We need a three-jaw pneumatic centric gripper for small robots that load lathes and assembly stations. The buyers are machine builders who get it from our dealers and bolt on their own fingers. They grip round parts from outside, up to 3.2 kg, by friction alone: count on 0.1 and a safety of 2. I want 230 N at each jaw from 6 bar with 20 mm fingers, and 6 mm of travel a jaw. Fingers up to 64 mm must be allowed, at less grip. It should still open at 4 bar and stand 6.5. If the air fails, the part mustn't fall. Centring should repeat within 0.05 mm, with a million cycles between greasings. The cells are dry, so IP40 will do.

Keep it under 600 g, 65 mm tall and inside a 95 mm circle with the jaws open. Our stock adapter plate has three M4 or M5 screws evenly spaced on a 56 mm circle, and two 4 mm dowels opposite each other on that circle, on a line square to one screw. Air comes through M5 side fittings or through the plate, whose two air holes lie 26 mm from the axis, 15 degrees either side of that screw. Fingers have two M4 screws 15 mm apart along the travel, and a 6.5 mm tongue between them, notched for a 6 mm pin. The switch bracket has two M3 screws 16.5 mm apart. Our optional pusher star needs three 7.6 mm guide bores on a 38 mm circle in the top face.

Plan on 1,000 a year at a works cost of about €190. We're a machining shop, and coating and heat treatment go out. There's no money for moulds, dies or casting patterns, and one fitter builds these at a bench.

**Design reasoning**

**1. Grip force from the workpiece**

Holding 3.2 kg at a friction of 0.1 and a safety of 2 takes 3.2 × 9.81 × 2 / 0.1 = 628 N in all. The asked 230 N a jaw makes 690 N, so that governs. Long fingers are the hard case for the guides: the lever from fingertip to drive grows from about 33 mm with 20 mm fingers to 77 mm with 64 mm ones.

**2. One drive that keeps three jaws in step**

- Three radial cylinders would each need 230 / 0.6 = 383 mm², a 22 mm bore before friction. Nothing would keep them in step, so they wouldn't centre.
- One piston with three bell cranks centres, but adds three levers and three pivots, and drives through small line contacts.
- One piston with a three-armed wedge centres with a single moving driver. Each arm ends in a slanted T-hook that pulls its jaw in and pushes it out. I take this.

The hooks lie 40° from the axis, so 7.2 mm of lift gives 7.2 × tan 40° = 6.04 mm a jaw. At 45° the air's grip would fall to about 580 N, under the 628 N needed. At 30° the lift would be 10.4 mm, which lengthens the body and brings the spring of decision 4 within 0.6 mm of solid.

**3. A bore that fits inside the mounting circle**

A 45 mm bore with a 14 mm rod closes with π/4 × (45² − 14²) × 0.6 = 862 N at 6 bar. That is 862 / tan 40° = 1,027 N of grip without friction. I allow about a third for friction in hooks and guides, which leaves about 690 N. A 40 mm bore would leave about 530 N.

A bigger bore has no room. At the joint between cap and housing, the mounting holes on the 56 mm circle reach in to a radius of 25.75 mm, and the gasket groove round the bore already ends at 25. Outward the M5 threads end at 30.5, so the body is 64 mm across.

**4. When the air fails**

A compression spring above the piston closes the jaws. To hold the full 3.2 kg it would need about 790 N closed and, at 18 N/mm, 920 N open. Air at 6 bar opens with only 954 N, and at 4 bar with 636 N, so that gripper would not open at 4 bar.

I settle for 3.5 mm wire, 34 mm outside, three active coils and 40 mm free length. It gives 18 × 11.5 = 207 N closed and 336 N open. At 4 bar that leaves 300 N to open with. The cylinder stays double-acting, and the spring adds to the air's grip.

Alone, the spring holds only 0.8 kg. So a pilot-operated check valve with a hand vent comes in the box, for the line to port B, just ahead of the plate or side fitting. It isn't in the model yet. If the supply fails, it shuts the closing air in. Its pilot is teed from the line to port A, and 4 bar there must open it against 6.5 bar shut in, or the gripper would stay closed after a drop in supply.

**5. Spring, piston and rod guide in one short stack**

The piston is a deep cup. Its seal runs high, in the housing's bore alone, while its skirt and the spring reach down into the cap. A flat piston under the same spring would run in the cap, whose bore would then have to line up with a rod guide in the other piece.

The wedge's stem is the piston rod. Its 12 mm guide hangs 9 mm into the cylinder, inside the spring, and its end is the upper stop. The piston's foot on the cap's floor is the lower stop. The stem guides the piston, so only the seal touches the bore.

**6. Jaws that slide straight in the body**

Rolling guides or steel liners would work against the cost aim. Hardened, ground jaws of 16MnCr5 run directly in hard-anodised slots of 7075-T6. The flange is 18.44 × 8.94 mm, and 0.03 mm of play is left after coating.

The slot faces are held to ±0.012 and the jaw faces to ±0.004. Two faces on each side add up to ±0.032, so a bad pair could bind. The fitter therefore tries each jaw in its slot and marks it.

**7. Hooks at their shortest engagement**

The worst case is open, at 6.5 bar plus spring: 934 + 336 = 1,270 N, or 423 N a hook. Square to the slope that is 423 / sin 40° = 659 N. Only 3 mm of height is then engaged on the jaw's lips, 3.9 mm along the slope. The lips taper toward the nose there and average about 2 mm in thickness, so they see about 330 × 2.15 / (3.9 × 2² / 6) = 273 MPa, against a core yield of about 590 MPa. Fatigue and the notch at the slot's 0.5 mm corners are left out and must be worked out before release.

**8. Two ways in for the air**

Each chamber has an M5 side port and a port in the base, so one stock item suits both kinds of customer.

- Port A opens the jaws. It leads down a drilling and along a channel in the cap to the room under the piston.
- Port B closes them, through the cylinder's roof.
- A nitrile gasket with an ear round each drilling lies in a groove 1.15 mm deep. It is squeezed from 1.5 mm, and cap and housing meet metal to metal.
- X-rings seal piston and rod, and an O-ring under the stem shuts the path along the piston screw.

Apart from the check valve in the box, control valve, fittings and hoses are the user's. There are no cables.

**9. Closing the top below the fingers**

A 1.2 mm steel cover closes the middle. Before coating it lies 0.3 mm below the jaw pads, so fingers pass over it. The open jaws' noses stay 0.46 mm under its edge. The wedge's opening is a star, because a round one would take away the metal that holds the cover screws.

**Making 1,000 a year without dies**

- Housing: 7075-T6 bar, turned, bored, milled, hard anodised.
- Cap: sawn 7075-T6 billet, machined from both ends, hard anodised.
- Piston: 7075-T6, turned, with the spring pocket milled.
- Jaws: 16MnCr5 flat bar, milled, case hardened, ground, blackened. The hook slot is cut on an angle plate.
- Wedge: 16MnCr5 bar, turned, milled to a star, case hardened, ground.
- Spring: coiled, ends ground square.
- Cover: laser-cut DC01, countersunk, powder coated.
- Gasket: cut from nitrile sheet.
- Bought: seals, screws, 4 × 12 dowels, 6 × 6 rollers as finger pins, blanking plug, check valve with hand vent.

**Assembly and service**

1. Press the dowels into the housing and fit the rod seal. Grease slots and bores.
2. Stand the housing over a bench mandrel and lower in the wedge, which waits 11.7 mm above its seat.
3. Press a pin into each jaw. Slide each jaw into its marked slot until it stops on its hook.
4. Take the housing off the mandrel and push the wedge home. Its hooks draw the jaws in.
5. Insert spring and sealed piston from below. The M6 × 20 screw reaches 2.5 mm into the stem while the spring is still free, then draws it to its fitted length.
6. Fit gasket and cap with eight M3 screws. At 6.5 bar each carries π/4 × 50² × 0.65 / 8 = 160 N.
7. Fit cover, grub screw, port O-rings and plug. Test stroke, leakage and spring return. Pack the check valve with the gripper.

Before service, shut off the supply, support any part in the jaws and open the hand vent: the check valve keeps the cylinder under pressure, and a heavy part drops when that air goes. Service then runs the same steps backwards with hexagon keys and a screwdriver.

**Check against the brief**

- 230 N a jaw and 3.2 kg at 6 bar: to be tested; the friction loss is an estimate, and without the spring's help it leaves nothing to spare at 230 N.
- Travel of 6 mm: met to the nearest tenth, 6.04 mm less 0.05 mm of play at the hook.
- 64 mm fingers: to be tested; guide friction rises with the lever. The grip allowed there must first be worked out from the load on the slots.
- Opening at 4 bar: to be tested, with 300 N left before friction. Grip falls too, so the rated part needs 6 bar.
- Standing 6.5 bar: to be tested.
- No dropped part when air fails: to be tested, for how long the check valve holds 3.2 kg against leakage past the seals. I expect 160 N from the spring with the jaws nearly closed, so the air shut in must bring 628 − 160 = 468 N. At 6 bar it brings about 690 N, so it may sink to 6 × 468 / 690 = 4.1 bar. Once it has leaked away, or if the line bursts between valve and gripper, the spring alone holds 160 × 0.1 / 2 / 9.81 = 0.8 kg. Heavier parts can then drop, since the buyers grip by friction alone. That stays open: the valve must screw straight into the plate or side port, with no hose between, and you must say how long it has to hold.
- Centring within 0.05 mm, and a million cycles between greasings: to be tested.
- IP40: to be tested. The ways in past the jaws are about 0.3 mm at most, but there are no wipers against fine dust or coolant.
- Mass under 600 g: about 540 g estimated, to be weighed. The check valve isn't counted; 60 g are left for it.
- Height: met, 57 mm of 65. Circle with jaws open: met, about 82 mm of 95.
- Plate, fingers, bracket and pusher bores: met, with M5 threads (or M4 from above) and 4 mm dowel holes on 56 mm, air at 26 mm and ±15°; M4 at 15 mm, 6.5 mm groove, 6 mm pin; M3 at 16.5 mm; 7.6 mm bores on 38 mm.
- Side or plate air: met, with a condition. It ships with A fed at the side and B through the base. Both through the base takes a second plug, both at the side a second grub screw.
- Works cost: not costed. Plain slides, bar stock and bought seals serve it; the check valve adds to it. Shop times and quotes must be set against the €190.
- 1,000 a year without dies: met for the dies, as every piece is cut, coiled or bought. The fitter's hours for 20 a week have yet to be worked out. The price is that a spare jaw must be tried in its slot.

design.py (build123d, millimetres) builds the pieces and their assembly, and ends with product, the parts list, where each made piece names the folder of its shop programs. Its other words: bodies: what moves as one, the first standing still; joins: how the copies of a body hold; joints: a tree, each at 0 in the pose drawn; stops: copies that meet at the end of a range; couples: gears, screws, belts and cables; springs: their two ends; order: each copy with the way it comes from, and how far; show: about six seconds of the product at work; stands: false if it is held, hung or bolted down; mounted: what a wall, door or bench holds; part_of: the larger machine; yearly: how many are made in a year; spec: the ratings, loads, sizes and flows of such a product; aside: pushed off its place meanwhile; drives: what moves each axis; tools: tool points with their payload; tolerances: datums, sizes and fits that matter, by piece.

FILE: design.py
"""Three-jaw pneumatic centric gripper with a wedge-hook drive and a grip-keeping spring. The jaws stand closed."""
from math import cos, hypot, radians, sin, tan

from build123d import *


# ---- Body. In each piece jaw 1 lies along +X.
BODY_D = 64
BODY_R = BODY_D / 2
JAW_ANGLES = (0, 120, 240)
BETWEEN = 60
BEVEL_ANGLES = tuple(a + BETWEEN for a in JAW_ANGLES)
FRONT = -90  # where jaw 1 points in the product
EDGE = 0.3  # broken edges and lead-ins

# ---- Drive
HOOK_ANGLE = 40  # from the body's axis
HOOK_RATIO = tan(radians(HOOK_ANGLE))
LIFT = 7.2  # travel of piston and wedge
STROKE = LIFT * HOOK_RATIO  # 6 a jaw
BORE_D, ROD_D = 45, 14
COAT = 0.03  # hard anodising; half grows outward on each wall, so a slot or bore closes by this much, which comes off its mate
GUIDE_PLAY, ROD_PLAY, SPIGOT_PLAY = 0.03, 0.03, 0.05  # left after coating
SLOT_BAND, FLANGE_BAND = 0.012, 0.004  # plus or minus on each guiding face: of a T-slot before coating, of a jaw as ground
HOOK_PLAY = 0.04
PISTON_PLAY = 0.2  # the stem guides the piston, and only its seal touches the bore

# ---- Housing; heights from its underside
HOUSING_H = 37.5
RIM_CHAMFER = 0.8
BEVEL_X, BEVEL_ANGLE = 23.4, 30
BORE_DEPTH = 16.5
SEAL_LEAD_L, SEAL_LEAD = 1, 0.4  # lead-in that a seal passes
BOSS_D, BOSS_Z = 21, 7.5  # the stem's guide hangs from the cylinder's roof, and its end is the upper stop
COLLAR_D, COLLAR_H, COLLAR_CHAMFER = 26, 2.5, 0.5  # centres the spring, here and in the piston
ROD_GROOVE_D, ROD_GROOVE_W, ROD_GROOVE_Z = 17, 2.15, 12.5
STAR_Z, STAR_X, STAR_D = 19.5, 15, 15.5  # the wedge's pocket: floor, centre of each round end, middle bore
SLOT_Z, SLOT_W, SLOT_H, SLOT_NECK = 23.2, 18.5, 9, 10.8
SLOT_HUB_D = 24.6  # where the three T-slots meet
TOP_BORE_D, TOP_BORE_R = 7.6, 19  # guides of the optional pusher star
TOP_BORE_DEPTH = 14
SIDE_BORE_D, SIDE_BORE_Y, SIDE_BORE_Z = 7.5, 16.3, 30
SIDE_BORE_X = 20
MOUNT_R, MOUNT_HOLE = 28, 4.5  # PCD 56, for ISO 4762 M4 from above
POCKET_W, POCKET_Z, POCKET_CHAMFER = 7.4, 20.5, 0.5
POCKET_TAPER = 0.4  # share of the chamfer that is left at the pocket's tip
FLAT_X, FLAT_Z, FLAT_H, FLAT_FILLET, LEDGE_CHAMFER = 28.7, 4.5, 15.6, 0.5, 0.5
SENSOR_THREAD, SENSOR_PITCH, SENSOR_MOUTH = 3, 16.5, 4.2
SENSOR_Z = FLAT_Z + FLAT_H / 2
SENSOR_TAP, SENSOR_DRILL = 4.8, 5.8
FLUTE_R, FLUTE_X = 7, 36  # clears a proximity switch; flat and flute repeat at jaws 2 and 3

# ---- Air: A opens, B closes
PORT_SPREAD = 15
PORT_A, PORT_B = (BETWEEN - PORT_SPREAD, 7.8), (BETWEEN + PORT_SPREAD, 18.5)  # angle, height
PORT_ANGLES = (PORT_A[0], PORT_B[0])
PORT_THREAD, PORT_MOUTH, SPOT_D, SPOT_R, SPOT_CHAMFER = 5, 6, 12, 31, 0.4  # M5 pneumatic port
PORT_TAP, PORT_DRILL = 5.3, 6.6
AIR_D, AIR_R, AIR_ROOF_R = 2, 26, 20  # drillings to the base and through the cylinder's roof
AIR_CROSS_D, AIR_CROSS_R = 2.4, 18.5  # drilling inward from port B
CHANNEL_W, CHANNEL_DEPTH = 3, 3  # from drilling A to the room under the piston
BASE_PORT_THREAD, BASE_PORT_TAP, GRUB_L = 3, 6.5, 4
BASE_RING, BASE_RECESS_D, RING_DEPTH = (4, 1.5), 6.8, 1.2  # the recess grips the O-ring of the hoseless feed

# ---- Cap and gasket
CAP_H = 18
GASKET_T, GASKET_DEPTH = 1.5, 1.15  # the gasket's groove squeezes it by nearly a quarter, and the housing stands on metal
GASKET_GROOVE_D, GASKET_EAR_D = 50, 7  # the groove runs round the spigot and round both air drillings
GASKET_ROOM = 0.4  # for the rubber to bulge into
CAP_FLOOR, CAP_ROOM_D = 3, 42
SPIGOT_D, SPIGOT_H = BORE_D - 2 * COAT - SPIGOT_PLAY, 3.5  # spigot and bore are both coated
CAP_SCREW, CAP_SCREW_L, CAP_SCREW_R = 3, 20, 27.5
CAP_SCREW_ANGLES = tuple(BETWEEN + a for a in (-150, -105, -77, -32, 32, 77, 105, 150))
CAP_HOLE, CAP_SINK_D, CAP_SINK = 3.4, 6, 3.4
CAP_TAP, CAP_DRILL = 6.5, 7.8
MOUNT_THREAD, MOUNT_TAP = 5, 10  # PCD 56, for M5 from below
# Two 4 H7 holes for ISO 2338 dowels run through the cap: the robot's enter from below, the housing's from above
DOWEL_D, DOWEL_L, DOWEL_ANGLES = 4, 12, (BETWEEN - 90, BETWEEN + 90)
DOWEL_SEAT_D, DOWEL_DEPTH, DOWEL_CHAMFER = DOWEL_D - 0.02, DOWEL_L / 2, 0.5  # pressed into the housing
DOWEL_FLOAT, DOWEL_SLOT_DEPTH = 0.1, 6.5  # toward the housing the cap's second hole is a radial slot, this much longer each way
SEAT_STOCK = 0.2  # a pin's hole is drilled this much narrower, then reamed or ground

# ---- Jaw; x from the body's axis when closed, heights from its underside
JAW_X, JAW_H, NECK_W = 34, 15.8, 10.5
FLANGE_W, FLANGE_H = SLOT_W - COAT - GUIDE_PLAY, SLOT_H - COAT - GUIDE_PLAY
PAD_X, CROSS_W, CROSS_DEPTH = 11, 6.5, 3
PIN_X = (PAD_X + JAW_X) / 2
PIN_D, PIN_L, PIN_PROUD, PIN_EDGE = 6, 6, 1.5, 0.3  # DIN 5402 roller; the finger's tongue fits the cross groove, and a notch in the tongue fits the pin
PIN_SEAT_D, PIN_MOUTH = PIN_D - 0.02, 6.4  # pressed home onto a flat floor
FINGER_THREAD, FINGER_PITCH, FINGER_MOUTH = 4, 15, 4.3
FINGER_TAP, FINGER_DRILL = 6, 7.3
FINGER_RATED, FINGER_MOST = 20, 64  # length of the user's fingers at the rated grip, and at most
JAW_CHAMFER = 0.4
ARCH_R, ARCH_H = 10, 1.7  # relief whose step trips the proximity switch
ARCH_L = 5
NOSE_X, NOSE_CHAMFER, TONGUE_Z = 3.8, 3.4, 14  # the nose stays under the cover all through the stroke
HOOK_X, HOOK_T, LIP_T = NOSE_X + 11, 3, 3  # slanted T-slot: its back at the underside, its depth, its lips
HOOK_SLOT_W, HOOK_NECK_W, HOOK_FILLET = 12, 5.4, 0.5  # the slot's round corners run out well beside the root of the jaw's neck
LIP_LAND = 0.5  # the lips end blunt at the slot's mouth
LIP_END = (HOOK_X - NOSE_X) / sin(radians(HOOK_ANGLE)) - (HOOK_T + LIP_LAND) / HOOK_RATIO  # up the slope

# ---- Wedge; heights from the end of its stem
STEM_D, STEM_L = ROD_D - COAT - ROD_PLAY, 22.5
HEAD_D, HEAD_H, ARM_W, ARM_FILLET, WEB_W = 33, 9.3, 10, 6.5, 5
LIP_ROOM = 0.2
LEAD_H, LEAD_ANGLE = 1, 30  # a vee across each arm's underside gives the hook its lead-in
RELIEF_D, RELIEF_W = 13.4, 1.1  # grinding relief
STEM_THREAD, STEM_TAP, STEM_DRILL, PISTON_SCREW_L = 6, 15.5, 17.5, 20

# ---- Piston and spring; heights from the piston's foot
PISTON_D, SKIRT_D, HUB_D = BORE_D - PISTON_PLAY, 40, 18
FOOT_H, SPRING_FLOOR, LAND_Z, RIM_Z = 0.5, 3, 18.8, 24
PISTON_GROOVE_D, PISTON_GROOVE_W = 40.5, 3.15
PISTON_SEAL_Z = (LAND_Z + RIM_Z) / 2
STEM_SEAT_Z, SCREW_SEAT_Z, SCREW_SINK_D, SCREW_HOLE = 12.5, 6.5, 11, 6.6  # the screw catches its thread while the spring is free
STEM_RING, STEM_RING_ROOM = (8, 1.5), 11
PISTON_CORD, ROD_CORD = 2.62, 1.78  # X-rings AS568-129 and AS568-015
SPRING_D, SPRING_WIRE, SPRING_COILS, SPRING_FREE = 34, 3.5, 3, 40  # 18 N/mm: 207 N and 440 MPa closed, 336 N and 710 MPa open
SPRING_ROOM_D = 36.5

# ---- Cover and plug
COVER_D, COVER_T, NOTCH_FILLET = 29.5, 1.2, 0.3
NOTCH_GAP, NOTCH_SIDE = 0.7, 0.4  # behind and beside the closed jaw's pad
COVER_SCREW, COVER_SCREW_L, COVER_SCREW_R, COVER_SINK = 3, 6, 10.5, 6.4  # the heads lie flush, below the fingers
COVER_HOLE, COVER_SCREW_MOUTH = 4.8, 4.4
SLOTTED_HEAD, SOCKET_HEAD = (5.6, 1.65), (6, 1.7)  # DIN 963 and DIN 7991, M3
SLOT_TURNS = (60, 40)
PLUG_D, PLUG_H, PLUG_RING_D, PLUG_RING_T = 9.5, 3.5, 9, 1.5
PLUG_L, PLUG_SQUEEZE = 5, 0.3  # its tip stops short of the drilling from the base

# ---- Heights in the product
HOUSING_AT = CAP_H
TOP_AT = HOUSING_AT + HOUSING_H
JAW_AT = HOUSING_AT + SLOT_Z + (SLOT_H - FLANGE_H) / 2
WEDGE_AT = CAP_FLOOR + STEM_SEAT_Z
SPRING_AT = CAP_FLOOR + SPRING_FLOOR
HUB_Z = HOUSING_AT + BOSS_Z - LIFT - CAP_FLOOR
SPRING_L = HOUSING_AT + BORE_DEPTH - SPRING_AT

# ---- Hooking the jaws on
HEAD_DROP = JAW_AT - WEDGE_AT - STEM_L  # of the closed wedge's head below the jaws
LEAD_X = HOOK_X - HOOK_T / cos(radians(HOOK_ANGLE)) + (HEAD_DROP - LEAD_H) * HOOK_RATIO
LIP_TOP = LIP_END * cos(radians(HOOK_ANGLE)) - HOOK_T * sin(radians(HOOK_ANGLE))
ENTRY_LIFT = HEAD_DROP + LIP_TOP + LEAD_H / 2  # within 0.5 of this, the lips pass under the hooks and stop under their lead-ins

PITCH = {3: 0.5, 4: 0.7, 5: 0.8, 6: 1}  # ISO metric coarse
DRILL_POINT = 140
FAR = 80  # a cut that goes through everything
NEAR = 0.01  # within this, an edge lies on a face
ON = (Align.CENTER, Align.CENTER, Align.MIN)
UNDER = (Align.CENTER, Align.CENTER, Align.MAX)
OUTWARD = (Align.MIN, Align.CENTER)
UPWARD = (Align.CENTER, Align.MIN)


def polar(r, angle, z=0):
    return (r * cos(radians(angle)), r * sin(radians(angle)), z)


def radial(r, angle, z=0):
    """An upright plane that looks outward; its y is up."""
    return Plane(polar(r, angle, z), x_dir=polar(1, angle + 90), z_dir=polar(1, angle))


def underside(r, angles):
    """Places on z = 0 that look down."""
    return [Plane(polar(r, a), z_dir=(0, 0, -1)) for a in angles]


def slanted(r, angle, z, lean):
    """A plane that looks outward and leans toward the axis; its y is up the slope."""
    return Plane(polar(r, angle, z), x_dir=polar(1, angle + 90), z_dir=polar(cos(radians(lean)), angle, sin(radians(lean))))


def drilled(places, d, depth):
    """Blind holes that end in the drill's point."""
    with BuildPart(mode=Mode.PRIVATE) as holes:
        with Locations(*places):
            Cylinder(d / 2, depth, align=UNDER)
            with Locations((0, 0, -depth)):
                Cone(0, d / 2, d / 2 * tan(radians(90 - DRILL_POINT / 2)), align=UNDER)
    return holes.part


def tapped(places, d, tap, drill, mouth=None):
    """Blind threads with their core holes and countersunk mouths."""
    sink = (mouth - d) / 2 if mouth else EDGE
    with BuildPart(mode=Mode.PRIVATE) as holes:
        add(drilled(places, d - PITCH[d], drill))
        with Locations(*places):
            Cylinder(d / 2, tap, align=UNDER)
            Cone(d / 2, d / 2 + sink, sink, align=UNDER)
    return holes.part


def pin_seats(places, d, fit, depth, runout, mouth):
    """Press fits whose flat floor stops the pin; the fit ends where the pin's chamfer begins."""
    with BuildPart(mode=Mode.PRIVATE) as holes:
        with Locations(*places):
            Cylinder((d - SEAT_STOCK) / 2, depth, align=UNDER)
            Cylinder(fit / 2, depth - runout, align=UNDER)
            Cone(fit / 2, mouth / 2, (mouth - fit) / 2, align=UNDER)
    return holes.part


def gasket_outline(bore, inset=0):
    """A ring with an ear round each air drilling."""
    with BuildSketch(mode=Mode.PRIVATE) as outline:
        Circle(GASKET_GROOVE_D / 2 - inset)
        with Locations(*[polar(AIR_R, a) for a in PORT_ANGLES]):
            Circle(GASKET_EAR_D / 2 - inset)
        Circle(bore / 2, mode=Mode.SUBTRACT)
    return outline.sketch


def pocket_rim(offset):
    """Half width and tip radius of a mounting pocket's chamfer, at that distance outside the bevel."""
    grown = POCKET_CHAMFER + offset
    return POCKET_W / 2 + grown, MOUNT_R - POCKET_W / 2 - POCKET_TAPER * grown


def make_housing():
    lean, collar = radians(BEVEL_ANGLE), BORE_DEPTH - COLLAR_H
    with BuildPart() as housing:
        # Round body with cylinder, spring collar, guide boss, rod bore and seal groove
        with BuildSketch(Plane.XZ):
            Polygon((BORE_D / 2 + SEAL_LEAD, 0), (BODY_R - EDGE, 0), (BODY_R, EDGE), (BODY_R, HOUSING_H - RIM_CHAMFER),
                    (BODY_R - RIM_CHAMFER, HOUSING_H), (STAR_D / 2, HOUSING_H), (STAR_D / 2, STAR_Z), (ROD_D / 2 + EDGE, STAR_Z),
                    (ROD_D / 2, STAR_Z - EDGE), (ROD_D / 2, BOSS_Z + EDGE), (ROD_D / 2 + EDGE, BOSS_Z), (BOSS_D / 2, BOSS_Z),
                    (BOSS_D / 2, collar), (COLLAR_D / 2 - COLLAR_CHAMFER, collar), (COLLAR_D / 2, collar + COLLAR_CHAMFER),
                    (COLLAR_D / 2, BORE_DEPTH), (BORE_D / 2, BORE_DEPTH), (BORE_D / 2, SEAL_LEAD_L), align=None)
            with Locations((0, ROD_GROOVE_Z)):
                Rectangle(ROD_GROOVE_D, ROD_GROOVE_W, align=UPWARD, mode=Mode.SUBTRACT)
        revolve(axis=Axis.Z)

        for a in JAW_ANGLES:
            # T-slot, and the pocket of the wedge's arm below it
            with BuildSketch(radial(0, a, SLOT_Z)):
                Rectangle(SLOT_W, SLOT_H, align=UPWARD)
                Rectangle(SLOT_NECK, FAR, align=UPWARD)
            extrude(amount=FAR, mode=Mode.SUBTRACT)
            with BuildSketch(Plane.XY.offset(STAR_Z)):
                with Locations(polar(STAR_X / 2, a)):
                    SlotCenterToCenter(STAR_X, SLOT_NECK, rotation=a)
            extrude(amount=SLOT_Z - STAR_Z, mode=Mode.SUBTRACT)
            # Flat for a sensor bracket, its chamfered ledge, its threads and the flute
            with BuildSketch(radial(0, a - 90, SENSOR_Z)):
                with Locations((FLAT_X, 0)):
                    RectangleRounded(FAR, FLAT_H, FLAT_FILLET, align=OUTWARD)
            extrude(amount=BODY_R, both=True, mode=Mode.SUBTRACT)
            with BuildPart(mode=Mode.SUBTRACT):
                with BuildSketch(radial(0, a + 90, FLAT_Z)):
                    Polygon((BODY_R - 2 * LEDGE_CHAMFER, LEDGE_CHAMFER), (BODY_R + LEDGE_CHAMFER, -2 * LEDGE_CHAMFER),
                            (BODY_R + LEDGE_CHAMFER, LEDGE_CHAMFER), align=None)
                revolve(axis=Axis.Z)
                split(bisect_by=radial(FLAT_X + 2 * FLAT_FILLET, a))
            add(tapped([radial(FLAT_X, a, SENSOR_Z) * Pos(s * SENSOR_PITCH / 2, 0) for s in (-1, 1)],
                       SENSOR_THREAD, SENSOR_TAP, SENSOR_DRILL, SENSOR_MOUTH), mode=Mode.SUBTRACT)
            with Locations(polar(FLUTE_X, a)):
                Cylinder(FLUTE_R, SLOT_Z, align=ON, mode=Mode.SUBTRACT)
                Cone(FLUTE_R + EDGE, FLUTE_R, EDGE, align=ON, mode=Mode.SUBTRACT)
            with BuildPart(mode=Mode.SUBTRACT):
                with Locations(polar(FLUTE_X, a, FLAT_Z - 2 * EDGE)):
                    Cone(FLUTE_R - EDGE, FLUTE_R + 2 * EDGE, 3 * EDGE, align=ON)
                split(bisect_by=radial(FLAT_X + FLAT_FILLET + EDGE / 2, a))
            # Side bore
            with BuildSketch(radial(SIDE_BORE_X, a, SIDE_BORE_Z)):
                with Locations((SIDE_BORE_Y, 0)):
                    Circle(SIDE_BORE_D / 2)
            extrude(amount=FAR, mode=Mode.SUBTRACT)

        for a in BEVEL_ANGLES:
            # Bevel, and the mounting pocket with its chamfered rim
            bevel = slanted(BEVEL_X, a, HOUSING_H, BEVEL_ANGLE)
            split(bisect_by=bevel, keep=Keep.BOTTOM)
            with BuildSketch(Plane.XY.offset(POCKET_Z)):
                with Locations(polar(MOUNT_R + POCKET_W / 2, a)):
                    SlotCenterToCenter(POCKET_W, POCKET_W, rotation=a)
            extrude(amount=FAR, mode=Mode.SUBTRACT)
            for offset in (-POCKET_CHAMFER - EDGE, EDGE):
                half, tip = pocket_rim(offset)
                centre = (BEVEL_X + offset * cos(lean) - tip - half) / sin(lean)
                with BuildSketch(bevel.offset(offset)):
                    with BuildLine():
                        EllipticalCenterArc((0, centre), half / sin(lean), half, start_angle=-90, arc_size=180, rotation=90)
                        Polyline((-half, centre), (-half, -BODY_R), (half, -BODY_R), (half, centre))
                    make_face()
            loft(ruled=True, mode=Mode.SUBTRACT)

        # Chamfered mouths of the side bores and sills of the pockets
        for a in JAW_ANGLES:
            floor = radial(SIDE_BORE_X, a, SIDE_BORE_Z)
            spots = [(e, floor.to_local_coords(e @ 0.5)) for e in housing.edges().filter_by(GeomType.LINE, reverse=True)]
            chamfer([e for e, p in spots if p.Z > NEAR and abs(hypot(p.X - SIDE_BORE_Y, p.Y) - SIDE_BORE_D / 2) < NEAR], EDGE)
        sills = housing.edges().filter_by(GeomType.CIRCLE).filter_by_position(Axis.Z, POCKET_Z - NEAR, POCKET_Z + NEAR)
        chamfer([e for e in sills if e.radius > POCKET_W], EDGE)

        # Where the slots meet, and the holes from above
        with Locations((0, 0, SLOT_Z)):
            Cylinder(SLOT_HUB_D / 2, SLOT_H, align=ON, mode=Mode.SUBTRACT)
        with Locations(*[polar(TOP_BORE_R, a, HOUSING_H) for a in BEVEL_ANGLES]):
            CounterSinkHole(TOP_BORE_D / 2, TOP_BORE_D / 2 + EDGE, TOP_BORE_DEPTH, 90)
        with Locations(*[polar(COVER_SCREW_R, a, HOUSING_H) for a in BEVEL_ANGLES]):
            CounterSinkHole(COVER_SCREW / 2, COVER_SCREW_MOUTH / 2, HOUSING_H - SLOT_Z - SLOT_H / 2, 90)
        with Locations(*[polar(MOUNT_R, a) for a in BEVEL_ANGLES]):
            Hole(MOUNT_HOLE / 2)
        add(tapped(underside(CAP_SCREW_R, CAP_SCREW_ANGLES), CAP_SCREW, CAP_TAP, CAP_DRILL), mode=Mode.SUBTRACT)
        add(pin_seats(underside(MOUNT_R, DOWEL_ANGLES), DOWEL_D, DOWEL_SEAT_D, DOWEL_DEPTH, DOWEL_CHAMFER, DOWEL_D + 2 * EDGE), mode=Mode.SUBTRACT)

        # Air ports and their drillings
        for a, z in (PORT_A, PORT_B):
            with Locations(radial(SPOT_R, a, z)):
                Cylinder(SPOT_D / 2, SPOT_D, align=ON, mode=Mode.SUBTRACT)
            with Locations(radial(BODY_R - SPOT_CHAMFER, a, z)):
                Cone(SPOT_D / 2, SPOT_D / 2 + 2 * SPOT_CHAMFER, 2 * SPOT_CHAMFER, align=ON, mode=Mode.SUBTRACT)
            add(tapped([radial(SPOT_R, a, z)], PORT_THREAD, PORT_TAP, PORT_DRILL, PORT_MOUTH), mode=Mode.SUBTRACT)
            add(drilled(underside(AIR_R, [a]), AIR_D, z), mode=Mode.SUBTRACT)
        a, z = PORT_B
        add(drilled([radial(SPOT_R, a, z)], AIR_CROSS_D, SPOT_R - AIR_CROSS_R), mode=Mode.SUBTRACT)
        add(drilled(underside(AIR_ROOF_R, [a]), AIR_D, z), mode=Mode.SUBTRACT)
    return housing.part


def make_cap():
    top = CAP_H + SPIGOT_H
    with BuildPart() as cap:
        with BuildSketch(Plane.XZ):
            Polygon((0, 0), (BODY_R - EDGE, 0), (BODY_R, EDGE), (BODY_R, CAP_H - EDGE), (BODY_R - EDGE, CAP_H), (SPIGOT_D / 2, CAP_H),
                    (SPIGOT_D / 2, top - EDGE), (SPIGOT_D / 2 - EDGE, top), (CAP_ROOM_D / 2 + EDGE, top), (CAP_ROOM_D / 2, top - EDGE),
                    (CAP_ROOM_D / 2, CAP_FLOOR), (0, CAP_FLOOR), align=None)
        revolve(axis=Axis.Z)
        # Flutes
        with Locations(*[polar(FLUTE_X, a, CAP_H) for a in JAW_ANGLES]):
            CounterSinkHole(FLUTE_R, FLUTE_R + EDGE, FAR, 90)
        # Cap screws, mounting threads and dowel holes
        with Locations(*underside(CAP_SCREW_R, CAP_SCREW_ANGLES)):
            CounterBoreHole(CAP_HOLE / 2, CAP_SINK_D / 2, CAP_SINK)
        add(tapped(underside(MOUNT_R, BEVEL_ANGLES), MOUNT_THREAD, MOUNT_TAP, top), mode=Mode.SUBTRACT)
        with Locations(*underside(MOUNT_R, DOWEL_ANGLES), *[polar(MOUNT_R, a, CAP_H) for a in DOWEL_ANGLES]):
            CounterSinkHole(DOWEL_D / 2, DOWEL_D / 2 + EDGE, CAP_H, 90)
        with BuildSketch(Plane.XY.offset(CAP_H)):
            with Locations(polar(MOUNT_R, DOWEL_ANGLES[1])):
                SlotCenterToCenter(2 * DOWEL_FLOAT, DOWEL_D, rotation=DOWEL_ANGLES[1])
        extrude(amount=-DOWEL_SLOT_DEPTH, mode=Mode.SUBTRACT)
        # Gasket groove
        extrude(Plane.XY.offset(CAP_H) * gasket_outline(SPIGOT_D), -GASKET_DEPTH, mode=Mode.SUBTRACT)
        # Bottom ports, and the channel from port A to the cylinder
        add(tapped(underside(AIR_R, PORT_ANGLES), BASE_PORT_THREAD, BASE_PORT_TAP, top), mode=Mode.SUBTRACT)
        with Locations(*underside(AIR_R, PORT_ANGLES)):
            Hole(BASE_RECESS_D / 2, RING_DEPTH)
        with BuildSketch(Plane.XY.offset(CAP_H - CHANNEL_DEPTH)):
            SlotCenterPoint(polar(CAP_ROOM_D / 2, PORT_A[0]), polar(AIR_R, PORT_A[0]), CHANNEL_W)
        extrude(amount=FAR, mode=Mode.SUBTRACT)
    return cap.part


def make_gasket():
    with BuildPart() as gasket:
        extrude(gasket_outline(BORE_D + 2 * SEAL_LEAD, GASKET_ROOM), GASKET_T)
        with Locations(*[polar(AIR_R, a) for a in PORT_ANGLES]):
            Hole(AIR_D / 2 + GASKET_ROOM)
    return gasket.part


def make_jaw():
    hook = slanted(HOOK_X, 0, 0, HOOK_ANGLE)
    with BuildPart() as jaw:
        # T-section
        with BuildSketch(radial(NOSE_X, 0)):
            flange = Rectangle(FLANGE_W, FLANGE_H, align=UPWARD)
            chamfer(flange.vertices(), JAW_CHAMFER)
            Rectangle(NECK_W, JAW_H, align=UPWARD)
        extrude(amount=JAW_X - NOSE_X)
        # The nose's corners clear the other two jaws
        with BuildSketch():
            with Locations(*[(NOSE_X, s * FLANGE_W / 2) for s in (-1, 1)]):
                RegularPolygon(NOSE_CHAMFER, 4)
        extrude(amount=FAR, both=True, mode=Mode.SUBTRACT)
        # Tongue and cross groove leave the two pads
        with BuildSketch(Plane.XZ):
            with Locations((0, TONGUE_Z)):
                Rectangle(2 * PAD_X, FAR, align=UPWARD)
            with Locations((PIN_X, JAW_H - CROSS_DEPTH)):
                Rectangle(CROSS_W, FAR, align=UPWARD)
        extrude(amount=FAR, both=True, mode=Mode.SUBTRACT)
        end = [e for e in jaw.faces().sort_by(Axis.X)[-1].edges() if JAW_CHAMFER / 4 < e.center().Z < JAW_H - EDGE]
        chamfer([*end, *jaw.edges().group_by(Axis.Z)[-1]], JAW_CHAMFER)
        # Arched relief
        with BuildSketch(radial(JAW_X, 0, ARCH_H - ARCH_R)):
            Circle(ARCH_R)
        extrude(amount=-ARCH_L, mode=Mode.SUBTRACT)
        # Slanted T-slot for the wedge's hook
        with BuildSketch(Plane(hook.offset(-HOOK_T / 2).origin, x_dir=hook.x_dir, z_dir=hook.y_dir)):
            RectangleRounded(HOOK_SLOT_W, HOOK_T, HOOK_FILLET)
        extrude(amount=FAR, both=True, mode=Mode.SUBTRACT)
        for below, width, depth in ((HOOK_T, HOOK_NECK_W, LIP_T), (HOOK_T + LIP_T, FAR, FAR)):
            with BuildSketch(hook.offset(-below)):
                Rectangle(width, FAR)
            extrude(amount=-depth, mode=Mode.SUBTRACT)
        with BuildSketch(hook.offset(-HOOK_T / 3)):
            with Locations((0, LIP_END)):
                Rectangle(FAR, FAR, align=UPWARD)
        extrude(amount=-FAR, mode=Mode.SUBTRACT)
        # Finger threads and the pin's seat
        add(tapped([(PIN_X + s * FINGER_PITCH / 2, 0, JAW_H) for s in (-1, 1)], FINGER_THREAD, FINGER_TAP, FINGER_DRILL, FINGER_MOUTH), mode=Mode.SUBTRACT)
        add(pin_seats([(PIN_X, 0, JAW_H - CROSS_DEPTH)], PIN_D, PIN_SEAT_D, PIN_L - PIN_PROUD, PIN_EDGE, PIN_MOUTH), mode=Mode.SUBTRACT)
    return jaw.part


def make_wedge():
    with BuildPart() as wedge:
        # Three arms
        with BuildSketch(Plane.XY.offset(STEM_L)) as star:
            for a in JAW_ANGLES:
                Rectangle(HEAD_D, ARM_W, rotation=a, align=OUTWARD)
            fillet(star.vertices().sort_by_distance((0, 0, 0))[:3], ARM_FILLET)
            Circle(HEAD_D / 2, mode=Mode.INTERSECT)
        extrude(amount=HEAD_H)
        # Each arm ends in a slanted T-hook with a lead-in
        for a in JAW_ANGLES:
            hook = slanted(HOOK_X, a, JAW_AT - WEDGE_AT, HOOK_ANGLE)
            split(bisect_by=hook.offset(-HOOK_PLAY / 2), keep=Keep.BOTTOM)
            with BuildSketch(hook.offset(HOOK_PLAY / 2 - HOOK_T)):
                Rectangle(2 * ARM_W, FAR)
                Rectangle(WEB_W, FAR, mode=Mode.SUBTRACT)
            extrude(amount=-LIP_T - LIP_ROOM, mode=Mode.SUBTRACT)
            with BuildSketch(radial(0, a - 90, STEM_L)):
                run = 2 * LEAD_H / tan(radians(LEAD_ANGLE))
                Polygon((LEAD_X - run, -LEAD_H), (LEAD_X + run, -LEAD_H), (LEAD_X, LEAD_H), align=None)
            extrude(amount=ARM_W, both=True, mode=Mode.SUBTRACT)
        # Stem, which is the piston rod
        with BuildSketch(Plane.XZ):
            Polygon((0, 0), (STEM_D / 2 - SEAL_LEAD, 0), (STEM_D / 2, SEAL_LEAD_L), (STEM_D / 2, STEM_L - RELIEF_W),
                    (RELIEF_D / 2, STEM_L - RELIEF_W), (RELIEF_D / 2, STEM_L), (0, STEM_L), align=None)
        revolve(axis=Axis.Z)
        add(tapped(underside(0, [0]), STEM_THREAD, STEM_TAP, STEM_DRILL), mode=Mode.SUBTRACT)
    return wedge.part


def make_piston():
    r, collar = PISTON_D / 2, SPRING_FLOOR + COLLAR_H
    with BuildPart() as piston:
        # A cup with the spring's pocket round its hub
        with BuildSketch(Plane.XZ):
            Polygon((SCREW_SINK_D / 2, 0), (HUB_D / 2, 0), (HUB_D / 2, FOOT_H), (SKIRT_D / 2 - EDGE, FOOT_H), (SKIRT_D / 2, FOOT_H + EDGE),
                    (SKIRT_D / 2, LAND_Z), (r, LAND_Z), (r, RIM_Z - EDGE), (r - EDGE, RIM_Z),
                    (SPRING_ROOM_D / 2 + EDGE, RIM_Z), (SPRING_ROOM_D / 2, RIM_Z - EDGE), (SPRING_ROOM_D / 2, SPRING_FLOOR),
                    (COLLAR_D / 2, SPRING_FLOOR), (COLLAR_D / 2, collar - COLLAR_CHAMFER), (COLLAR_D / 2 - COLLAR_CHAMFER, collar),
                    (HUB_D / 2, collar), (HUB_D / 2, HUB_Z),
                    (ROD_D / 2 + EDGE, HUB_Z), (ROD_D / 2, HUB_Z - EDGE), (ROD_D / 2, STEM_SEAT_Z), (STEM_RING_ROOM / 2, STEM_SEAT_Z),
                    (STEM_RING_ROOM / 2, STEM_SEAT_Z - RING_DEPTH), (SCREW_HOLE / 2, STEM_SEAT_Z - RING_DEPTH),
                    (SCREW_HOLE / 2, SCREW_SEAT_Z), (SCREW_SINK_D / 2, SCREW_SEAT_Z), align=None)
            # Seal groove
            with Locations((PISTON_GROOVE_D / 2, PISTON_SEAL_Z)):
                Rectangle(FAR, PISTON_GROOVE_W, align=OUTWARD, mode=Mode.SUBTRACT)
        revolve(axis=Axis.Z)
    return piston.part


def make_spring():
    with BuildPart() as spring:
        with BuildSketch():
            Circle(SPRING_D / 2)
            Circle(SPRING_D / 2 - SPRING_WIRE, mode=Mode.SUBTRACT)
        extrude(amount=SPRING_L)
    return spring.part


def make_cover():
    with BuildPart() as cover:
        with BuildSketch():
            Circle(COVER_D / 2)
            with PolarLocations(PAD_X - NOTCH_GAP, len(JAW_ANGLES)):
                RectangleRounded(COVER_D, NECK_W + 2 * NOTCH_SIDE, NOTCH_FILLET, align=OUTWARD, mode=Mode.SUBTRACT)
        extrude(amount=COVER_T)
        with Locations(*[polar(COVER_SCREW_R, a, COVER_T) for a in BEVEL_ANGLES]):
            CounterSinkHole(COVER_HOLE / 2, COVER_SINK / 2, counter_sink_angle=90)
    return cover.part


# ---- Bought parts
def make_cap_screw(d, length, head, key):
    """ISO 4762."""
    with BuildPart() as screw:
        Cylinder(head / 2, d, align=ON)
        Cylinder(d / 2, length, align=UNDER)
        rims = screw.edges().filter_by(GeomType.CIRCLE).sort_by(Axis.Z)
        chamfer([rims[0], rims[-1]], d / 10)
        with BuildSketch(Plane.XY.offset(d)):
            RegularPolygon(key / 2, 6, major_radius=False)
        extrude(amount=-0.55 * d, mode=Mode.SUBTRACT)
    return screw.part


def make_cover_screw(head, slotted):
    """Countersunk M3 x 6: DIN 963 with a slot, or DIN 7991 with a socket."""
    (d, h), r = head, COVER_SCREW / 2
    slot, key = 0.8, 2
    with BuildPart() as screw:
        with BuildSketch(Plane.XZ):
            Polygon((0, 0), (0, -COVER_SCREW_L), (r - EDGE, -COVER_SCREW_L), (r, EDGE - COVER_SCREW_L),
                    (r, -h), (d / 2, d / 2 - r - h), (d / 2, 0), align=None)
        revolve(axis=Axis.Z)
        with BuildSketch(Plane.XY.offset(-0.7 if slotted else -1.2)):
            if slotted:
                Rectangle(2 * d, slot)
            else:
                RegularPolygon(key / 2, 6, major_radius=False)
        extrude(amount=h, mode=Mode.SUBTRACT)
    return screw.part


def make_grub_screw():
    """ISO 4026."""
    key = 1.5
    with BuildPart() as screw:
        Cylinder(BASE_PORT_THREAD / 2, GRUB_L, align=UNDER)
        chamfer(screw.edges().sort_by(Axis.Z)[0], EDGE)
        with BuildSketch():
            RegularPolygon(key / 2, 6, major_radius=False)
        extrude(amount=-key, mode=Mode.SUBTRACT)
    return screw.part


def make_blanking_plug():
    key, socket = 4, 2.5
    with BuildPart() as plug:
        Cylinder(PLUG_D / 2, PLUG_H, align=ON)
        Cylinder(PORT_THREAD / 2, PLUG_L, align=UNDER)
        rims = plug.edges().filter_by(GeomType.CIRCLE).sort_by(Axis.Z)
        chamfer([rims[0], rims[-1]], EDGE)
        with BuildSketch(Plane.XY.offset(PLUG_H)):
            RegularPolygon(key / 2, 6, major_radius=False)
        extrude(amount=-socket, mode=Mode.SUBTRACT)
    return plug.part


def make_round(d, length, edge):
    """A dowel pin or a roller."""
    with BuildPart() as pin:
        Cylinder(d / 2, length, align=ON)
        chamfer(pin.edges().filter_by(GeomType.CIRCLE), edge)
    return pin.part


def make_plug_ring():
    with BuildPart() as ring:
        Cylinder(PLUG_RING_D / 2, PLUG_RING_T, align=ON)
        Hole(PORT_THREAD / 2)
    return ring.part


def make_o_ring(bore, cord):
    with BuildPart() as ring:
        Torus((bore + cord) / 2, cord / 2)
    return ring.part


def make_x_ring(inner, outer, cord):
    """A four-lipped ring as it sits between two diameters."""
    lip = cord / 5
    with BuildPart() as ring:
        with BuildSketch(Plane.XZ):
            with Locations(((inner + outer) / 4, 0)):
                Rectangle(cord - lip, cord - lip)
                with GridLocations(cord - 2 * lip, cord - 2 * lip, 2, 2):
                    Circle(lip)
        revolve(axis=Axis.Z)
    return ring.part


def at(z, angle=0):
    """A place on the body's axis, turned so that +X lies at that angle from jaw 1."""
    return Location((0, 0, z), (0, 0, FRONT + angle))


def from_below(r, angle, z):
    return Location(polar(r, FRONT + angle, z), (180, 0, 0))


def on_cover(angle, head, turn=0):
    """Where a countersunk head seats in the cover."""
    return Location(polar(COVER_SCREW_R, FRONT + angle, TOP_AT + COVER_T + head[1] - (COVER_SINK - COVER_SCREW) / 2), (0, 0, turn))


def in_port(port, r):
    return radial(r, FRONT + port[0], HOUSING_AT + port[1]).location


if __name__ == "__main__":
    housing, cap, gasket, jaw, wedge = make_housing(), make_cap(), make_gasket(), make_jaw(), make_wedge()
    piston, spring, cover = make_piston(), make_spring(), make_cover()
    pin, dowel = make_round(PIN_D, PIN_L, PIN_EDGE), make_round(DOWEL_D, DOWEL_L, DOWEL_CHAMFER)
    cap_screw, piston_screw = make_cap_screw(CAP_SCREW, CAP_SCREW_L, 5.5, 2.5), make_cap_screw(STEM_THREAD, PISTON_SCREW_L, 10, 5)
    slotted_screw, socket_screw = make_cover_screw(SLOTTED_HEAD, True), make_cover_screw(SOCKET_HEAD, False)
    grub_screw, plug, plug_ring = make_grub_screw(), make_blanking_plug(), make_plug_ring()
    piston_seal, rod_seal = make_x_ring(PISTON_GROOVE_D, BORE_D, PISTON_CORD), make_x_ring(STEM_D, ROD_GROOVE_D, ROD_CORD)
    stem_ring, base_ring = make_o_ring(*STEM_RING), make_o_ring(*BASE_RING)
    assembly = Compound(children=[
        at(HOUSING_AT) * housing,  # Housing-1
        at(0) * cap,  # Cap-1
        at(CAP_H - (GASKET_DEPTH + GASKET_T) / 2) * gasket,  # Gasket-1
        at(TOP_AT) * cover,  # Cover-1
        *[at(JAW_AT, a) * jaw for a in JAW_ANGLES],  # Jaw
        *[at(JAW_AT + JAW_H - CROSS_DEPTH + PIN_PROUD - PIN_L, a) * Pos(PIN_X, 0) * pin for a in JAW_ANGLES],  # Finger pin
        at(WEDGE_AT) * wedge,  # Wedge-1
        at(CAP_FLOOR) * piston,  # Piston-1
        at(SPRING_AT) * spring,  # Spring-1
        from_below(0, 0, CAP_FLOOR + SCREW_SEAT_Z) * piston_screw,  # Piston screw-1
        at(CAP_FLOOR + PISTON_SEAL_Z) * piston_seal,  # Piston seal-1
        at(HOUSING_AT + ROD_GROOVE_Z + ROD_GROOVE_W / 2) * rod_seal,  # Rod seal-1
        at(WEDGE_AT - RING_DEPTH / 2) * stem_ring,  # Stem O-ring-1
        *[at(HOUSING_AT + DOWEL_DEPTH - DOWEL_L, a) * Pos(MOUNT_R, 0) * dowel for a in DOWEL_ANGLES],  # Dowel
        *[from_below(CAP_SCREW_R, a, CAP_SINK) * cap_screw for a in CAP_SCREW_ANGLES],  # Cap screw
        on_cover(BEVEL_ANGLES[0], SOCKET_HEAD) * socket_screw,  # Socket cover screw-1
        *[on_cover(a, SLOTTED_HEAD, turn) * slotted_screw for a, turn in zip(BEVEL_ANGLES[1:], SLOT_TURNS)],  # Slotted cover screw
        from_below(AIR_R, PORT_A[0], RING_DEPTH + EDGE) * grub_screw,  # Port grub screw-1
        *[at(BASE_RING[1] / 2, a) * Pos(AIR_R, 0) * base_ring for a in PORT_ANGLES],  # Port O-ring
        in_port(PORT_B, SPOT_R - PLUG_SQUEEZE / 2) * plug_ring,  # Plug sealing ring-1
        in_port(PORT_B, SPOT_R + PLUG_RING_T - PLUG_SQUEEZE) * plug,  # Blanking plug-1
    ])


def copies(name, count):
    return [f"{name}-{n + 1}" for n in range(count)]


def way(angle, length=1):
    return list(polar(length, FRONT + angle))


def waiting(count):
    """How far the raised wedge and the first jaws stand from their places until the wedge is pushed home."""
    jaws = {f"{name}-{n}": way(a, ENTRY_LIFT * HOOK_RATIO) for n, a in JAWS[:count] for name in ("Jaw", "Finger pin")}
    return {"Wedge-1": [0, 0, ENTRY_LIFT], **jaws}


def male(d, start, end):
    return [{"male": True, "d": d, "pitch": PITCH[d], "from": [0, 0, -start], "to": [0, 0, -end]}]


def guide_faces(band, floor, angles, *spots):
    """Closely held faces of a T-guide, each named by a point of its section."""
    return [{"at": list(radial(PIN_X, a, floor).from_local_coords(spot)), "place": band} for a in angles for spot in spots]


JAWS = list(enumerate(JAW_ANGLES, 1))
SHOULDER_Y = (SLOT_W + SLOT_NECK) / 4
UP, DOWN = [0, 0, 1], [0, 0, -1]
NITRILE = {"material": "rubber NBR", "finish": "black rubber"}

# Supply: air at 6 bar (4 to 6.5) from a 5/2 valve on the robot; valve, fittings and hoses are the user's, and nothing is electric.
# The cylinder is double-acting. Each chamber has an M5 side port and a hoseless port in the base: one is fed, the other shut.
# A is fed at its open side port, and the grub screw shuts its base port. It lifts the piston with 954 N, less the spring's 207 to 336 N.
# B is fed through the base, and the blanking plug shuts its side port. It lowers the piston with 862 N: about 700 N of grip, for the rated payload.
# The spring adds 160 to 250 N of grip. That much is left if the air fails: it holds 0.8 kg by friction, and more only in fingers that enclose the part.
# Position is read by the user's inductive switches, which stand in the flutes and see the step under each jaw.
# Grease, renewed every 1.5 million cycles: MoS2 grease NLGI 2 on T-slots and hooks, NBR-safe pneumatic grease on bore, stem and seals
product = {
    "name": "Three-jaw pneumatic centric gripper",
    "yearly": 1000,
    "pieces": {
        "Housing": {"folder": "housing", "material": "aluminium 7075-T6", "finish": "#8a7c66 anodised aluminium"},
        "Cap": {"folder": "cap", "material": "aluminium 7075-T6", "finish": "#7f6d53 anodised aluminium"},
        "Gasket": {"folder": "gasket", **NITRILE},
        "Cover": {"folder": "cover", "material": "steel DC01", "finish": "#34363a paint"},
        "Jaw": {"folder": "jaw", "material": "case-hardening steel 16MnCr5", "finish": "blackened steel"},
        "Wedge": {"folder": "wedge", "material": "case-hardening steel 16MnCr5", "finish": "steel"},
        "Piston": {"folder": "piston", "material": "aluminium 7075-T6", "finish": "aluminium"},
        "Spring": {"folder": "spring", "material": "spring steel", "finish": "steel"},
        "Finger pin": {"bought": f"cylindrical roller DIN 5402 {PIN_D}x{PIN_L}", "material": "bearing steel 100Cr6", "finish": "steel", "grams": 1.3},
        "Dowel": {"bought": f"ISO2338 {DOWEL_D}x{DOWEL_L}"},
        # Piston screw: class 12.9, 10 N m. Cap screws: 0.8 N m. These and the cover screws are set in threadlocker, the grub screw in sealant
        "Piston screw": {"bought": f"ISO4762 M{STEM_THREAD}x{PISTON_SCREW_L}", "finish": "blackened steel"},
        "Cap screw": {"bought": f"ISO4762 M{CAP_SCREW}x{CAP_SCREW_L}", "material": "stainless steel 304"},
        "Port grub screw": {"bought": f"ISO4026 M{BASE_PORT_THREAD}x{GRUB_L}", "material": "stainless steel 304"},
        "Socket cover screw": {"bought": "countersunk socket screw DIN 7991 M3x6", "material": "stainless steel 304", "finish": "stainless steel",
                               "grams": 0.4, "threads": male(COVER_SCREW, SOCKET_HEAD[1], COVER_SCREW_L)},
        "Slotted cover screw": {"bought": "slotted countersunk screw DIN 963 M3x6", "material": "stainless steel 304", "finish": "stainless steel",
                                "grams": 0.4, "threads": male(COVER_SCREW, SLOTTED_HEAD[1], COVER_SCREW_L)},
        "Blanking plug": {"bought": "blanking plug M5 with hexagon socket, nickel plated", "material": "brass C360", "finish": "nickel",
                          "grams": 2.6, "threads": male(PORT_THREAD, 0, PLUG_L)},
        "Plug sealing ring": {"bought": f"flat sealing ring {PORT_THREAD}x{PLUG_RING_D}x{PLUG_RING_T} NBR", "grams": 0.1, **NITRILE},
        "Piston seal": {"bought": "X-ring seal 39.34x2.62 NBR 70", "grams": 0.9, **NITRILE},
        "Rod seal": {"bought": "X-ring seal 14x1.78 NBR 70", "grams": 0.15, **NITRILE},
        "Stem O-ring": {"bought": "ORING {}x{}".format(*STEM_RING), **NITRILE},
        # Free, these stand 0.3 proud of the base; they lie as the adapter plate squeezes them
        "Port O-ring": {"bought": "ORING {}x{}".format(*BASE_RING), **NITRILE},
    },
    "tolerances": {
        # The three T-slots share one floor, and neighbours share a roof.
        "Housing": {"features": [*guide_faces(SLOT_BAND, SLOT_Z, [0], (SHOULDER_Y, 0)),
                                 *guide_faces(SLOT_BAND, SLOT_Z, JAW_ANGLES, (SHOULDER_Y, SLOT_H), *[(s * SLOT_W / 2, SLOT_H / 2) for s in (-1, 1)])]},
        "Jaw": {"features": guide_faces(FLANGE_BAND, 0, [0], (SHOULDER_Y, 0), *[(s * SHOULDER_Y, FLANGE_H) for s in (-1, 1)],
                                        *[(s * FLANGE_W / 2, FLANGE_H / 2) for s in (-1, 1)])},
    },
    "bodies": {
        "body": ["Housing-1", "Cap-1"],
        "piston": ["Piston-1", "Wedge-1", "Piston screw-1", "Piston seal-1", "Stem O-ring-1"],
        **{f"jaw {n}": [f"Jaw-{n}", f"Finger pin-{n}"] for n, _ in JAWS},
    },
    "joins": [
        *[[f"Finger pin-{n}", f"Jaw-{n}", "press"] for n, _ in JAWS],
        *[[name, "Housing-1", "press"] for name in copies("Dowel", 2)],
        *[[name, "Cap-1", "press"] for name in copies("Port O-ring", 2)],
    ],
    "joints": [
        {"name": "piston", "type": "slide", "on": "body", "moves": "piston", "at": [0, 0, CAP_FLOOR + PISTON_SEAL_Z], "axis": UP, "range": [0, LIFT]},
        *[{"name": f"jaw {n}", "type": "slide", "on": "body", "moves": f"jaw {n}", "at": list(polar(PIN_X, FRONT + a, JAW_AT + FLANGE_H / 2)),
           "axis": way(a), "range": [0, STROKE]} for n, a in JAWS],
    ],
    # Each hook slides in its jaw's slanted T-slot and drives it both ways; the piston's stops end the jaws' travel.
    "couples": [{"follows": f"jaw {n}", "drive": "piston", "ratio": HOOK_RATIO, "between": [f"Jaw-{n}", "Wedge-1"]} for n, _ in JAWS],
    "stops": [{"joint": "piston", "at": 0, "between": ["Piston-1", "Cap-1"]}, {"joint": "piston", "at": LIFT, "between": ["Piston-1", "Housing-1"]}],
    "springs": [{"copy": "Spring-1", "from": ["piston", [0, 0, SPRING_AT]], "to": ["body", [0, 0, SPRING_AT + SPRING_L]]}],
    "drives": [{"joint": "piston", "by": ["Housing-1", "Piston-1"], "rated": 862, "peak": 954, "speed": 240}],
    "tools": [{"on": "Jaw-1", "at": [0, 0, JAW_AT + JAW_H + FINGER_RATED], "payload_kg": 3.2}],  # all three jaws carry it
    "order": [
        {"put": ["Housing-1"]},
        {"put": copies("Dowel", 2), "from": DOWN, "travel": 12},
        {"put": ["Rod seal-1"], "from": DOWN, "travel": 25},
        # Each jaw has been tried in its coated slot, runs freely there with 0.05 of play at most, and is marked for it
        # The housing stands over a bench mandrel, on which the wedge waits ENTRY_LIFT above its seat, its stem in the guide.
        {"put": ["Wedge-1"], "from": UP, "travel": 45},
        # Each jaw in turn slides in until the back of its slot stops on the hook.
        *[step for n, a in JAWS for step in (
            {"group": f"pinned jaw {n}", "steps": [{"put": [f"Jaw-{n}"]}, {"put": [f"Finger pin-{n}"], "from": UP, "travel": 12}]},
            {"put": [f"@pinned jaw {n}"], "from": way(a), "travel": 32, "aside": waiting(n)})],
        # Off the mandrel the wedge is pushed home: the lead-ins take the lips, and the hooks draw all three jaws in.
        {"put": ["Spring-1"], "from": DOWN, "travel": 25},
        {"group": "sealed piston", "steps": [
            {"put": ["Piston-1"]},
            {"put": ["Piston seal-1"], "from": UP, "travel": 10},
            {"put": ["Stem O-ring-1"], "from": UP, "travel": 20}]},
        {"put": ["@sealed piston"], "from": DOWN, "travel": 30},
        {"put": ["Piston screw-1"], "from": DOWN, "travel": 40},  # it draws the spring to its fitted length
        {"group": "sealed cap", "steps": [{"put": ["Cap-1"]}, {"put": ["Gasket-1"], "from": UP, "travel": 10}]},
        {"put": ["@sealed cap"], "from": DOWN, "travel": 25},
        {"put": copies("Cap screw", len(CAP_SCREW_ANGLES)), "from": DOWN, "travel": 30},
        {"put": ["Cover-1"], "from": UP, "travel": 10},
        {"put": ["Socket cover screw-1", *copies("Slotted cover screw", 2)], "from": UP, "travel": 12},
        {"put": ["Port grub screw-1"], "from": DOWN, "travel": 10},
        {"put": copies("Port O-ring", 2), "from": DOWN, "travel": 5},
        {"put": ["Plug sealing ring-1"], "from": way(PORT_B[0]), "travel": 8},
        {"put": ["Blanking plug-1"], "from": way(PORT_B[0]), "travel": 12},
    ],
    "show": [{"move": {"piston": LIFT}, "seconds": 1.2}, {"move": {"piston": LIFT / 2}, "seconds": 0.8}, {"move": {"piston": LIFT}, "seconds": 0.8},
             {"move": {"piston": 0}, "seconds": 1.2}, {"move": {"piston": LIFT}, "seconds": 1}, {"move": {"piston": 0}, "seconds": 1}],
    "part_of": "industrial robot",
    "stands": False,
    "mounted": ["Cap-1"],
    "spec": {
        "grams": 540,
        "size": [None, None, 57],
        "ip": 40,
        "mates": [["Cap-1", "PCD 56"], ["Housing-1", "M5"], ["Jaw-1", "M4"]],
        "work": [{"drive": "piston", "by": "fluid", "out": f"jaw {n}", "travel": 6, "newtons": 230, "rated": 862} for n, _ in JAWS],
        "loads": [{"in": "Housing-1", "bar": 6.5}, {"in": "Cap-1", "bar": 6.5}, {"on": "Jaw-1", "newtons": 500, "way": UP},
                  {"on": "Jaw-1", "newtons": 390, "way": way(0)},
                  {"on": "Jaw-1", "newtons": 260, "way": way(0), "at": list(polar(PIN_X, FRONT, JAW_AT + JAW_H + FINGER_MOST))}],
        "flows": [
            # Port A's 2 mm drilling ends in the ring of 1 mm round the piston's skirt.
            {"of": "air", "bar": 6, "in": list(in_port(PORT_A, SPOT_R - 1).position), "out": [0, SKIRT_D / 2 + 0.5, CAP_H / 2], "bore": 0.9},
            {"of": "air", "bar": 6, "in": list(polar(AIR_R, FRONT + PORT_B[0], 2 * RING_DEPTH)), "out": [0, AIR_ROOF_R, HOUSING_AT + BORE_DEPTH - LIFT / 2], "bore": 1.5},
        ],
    },
}
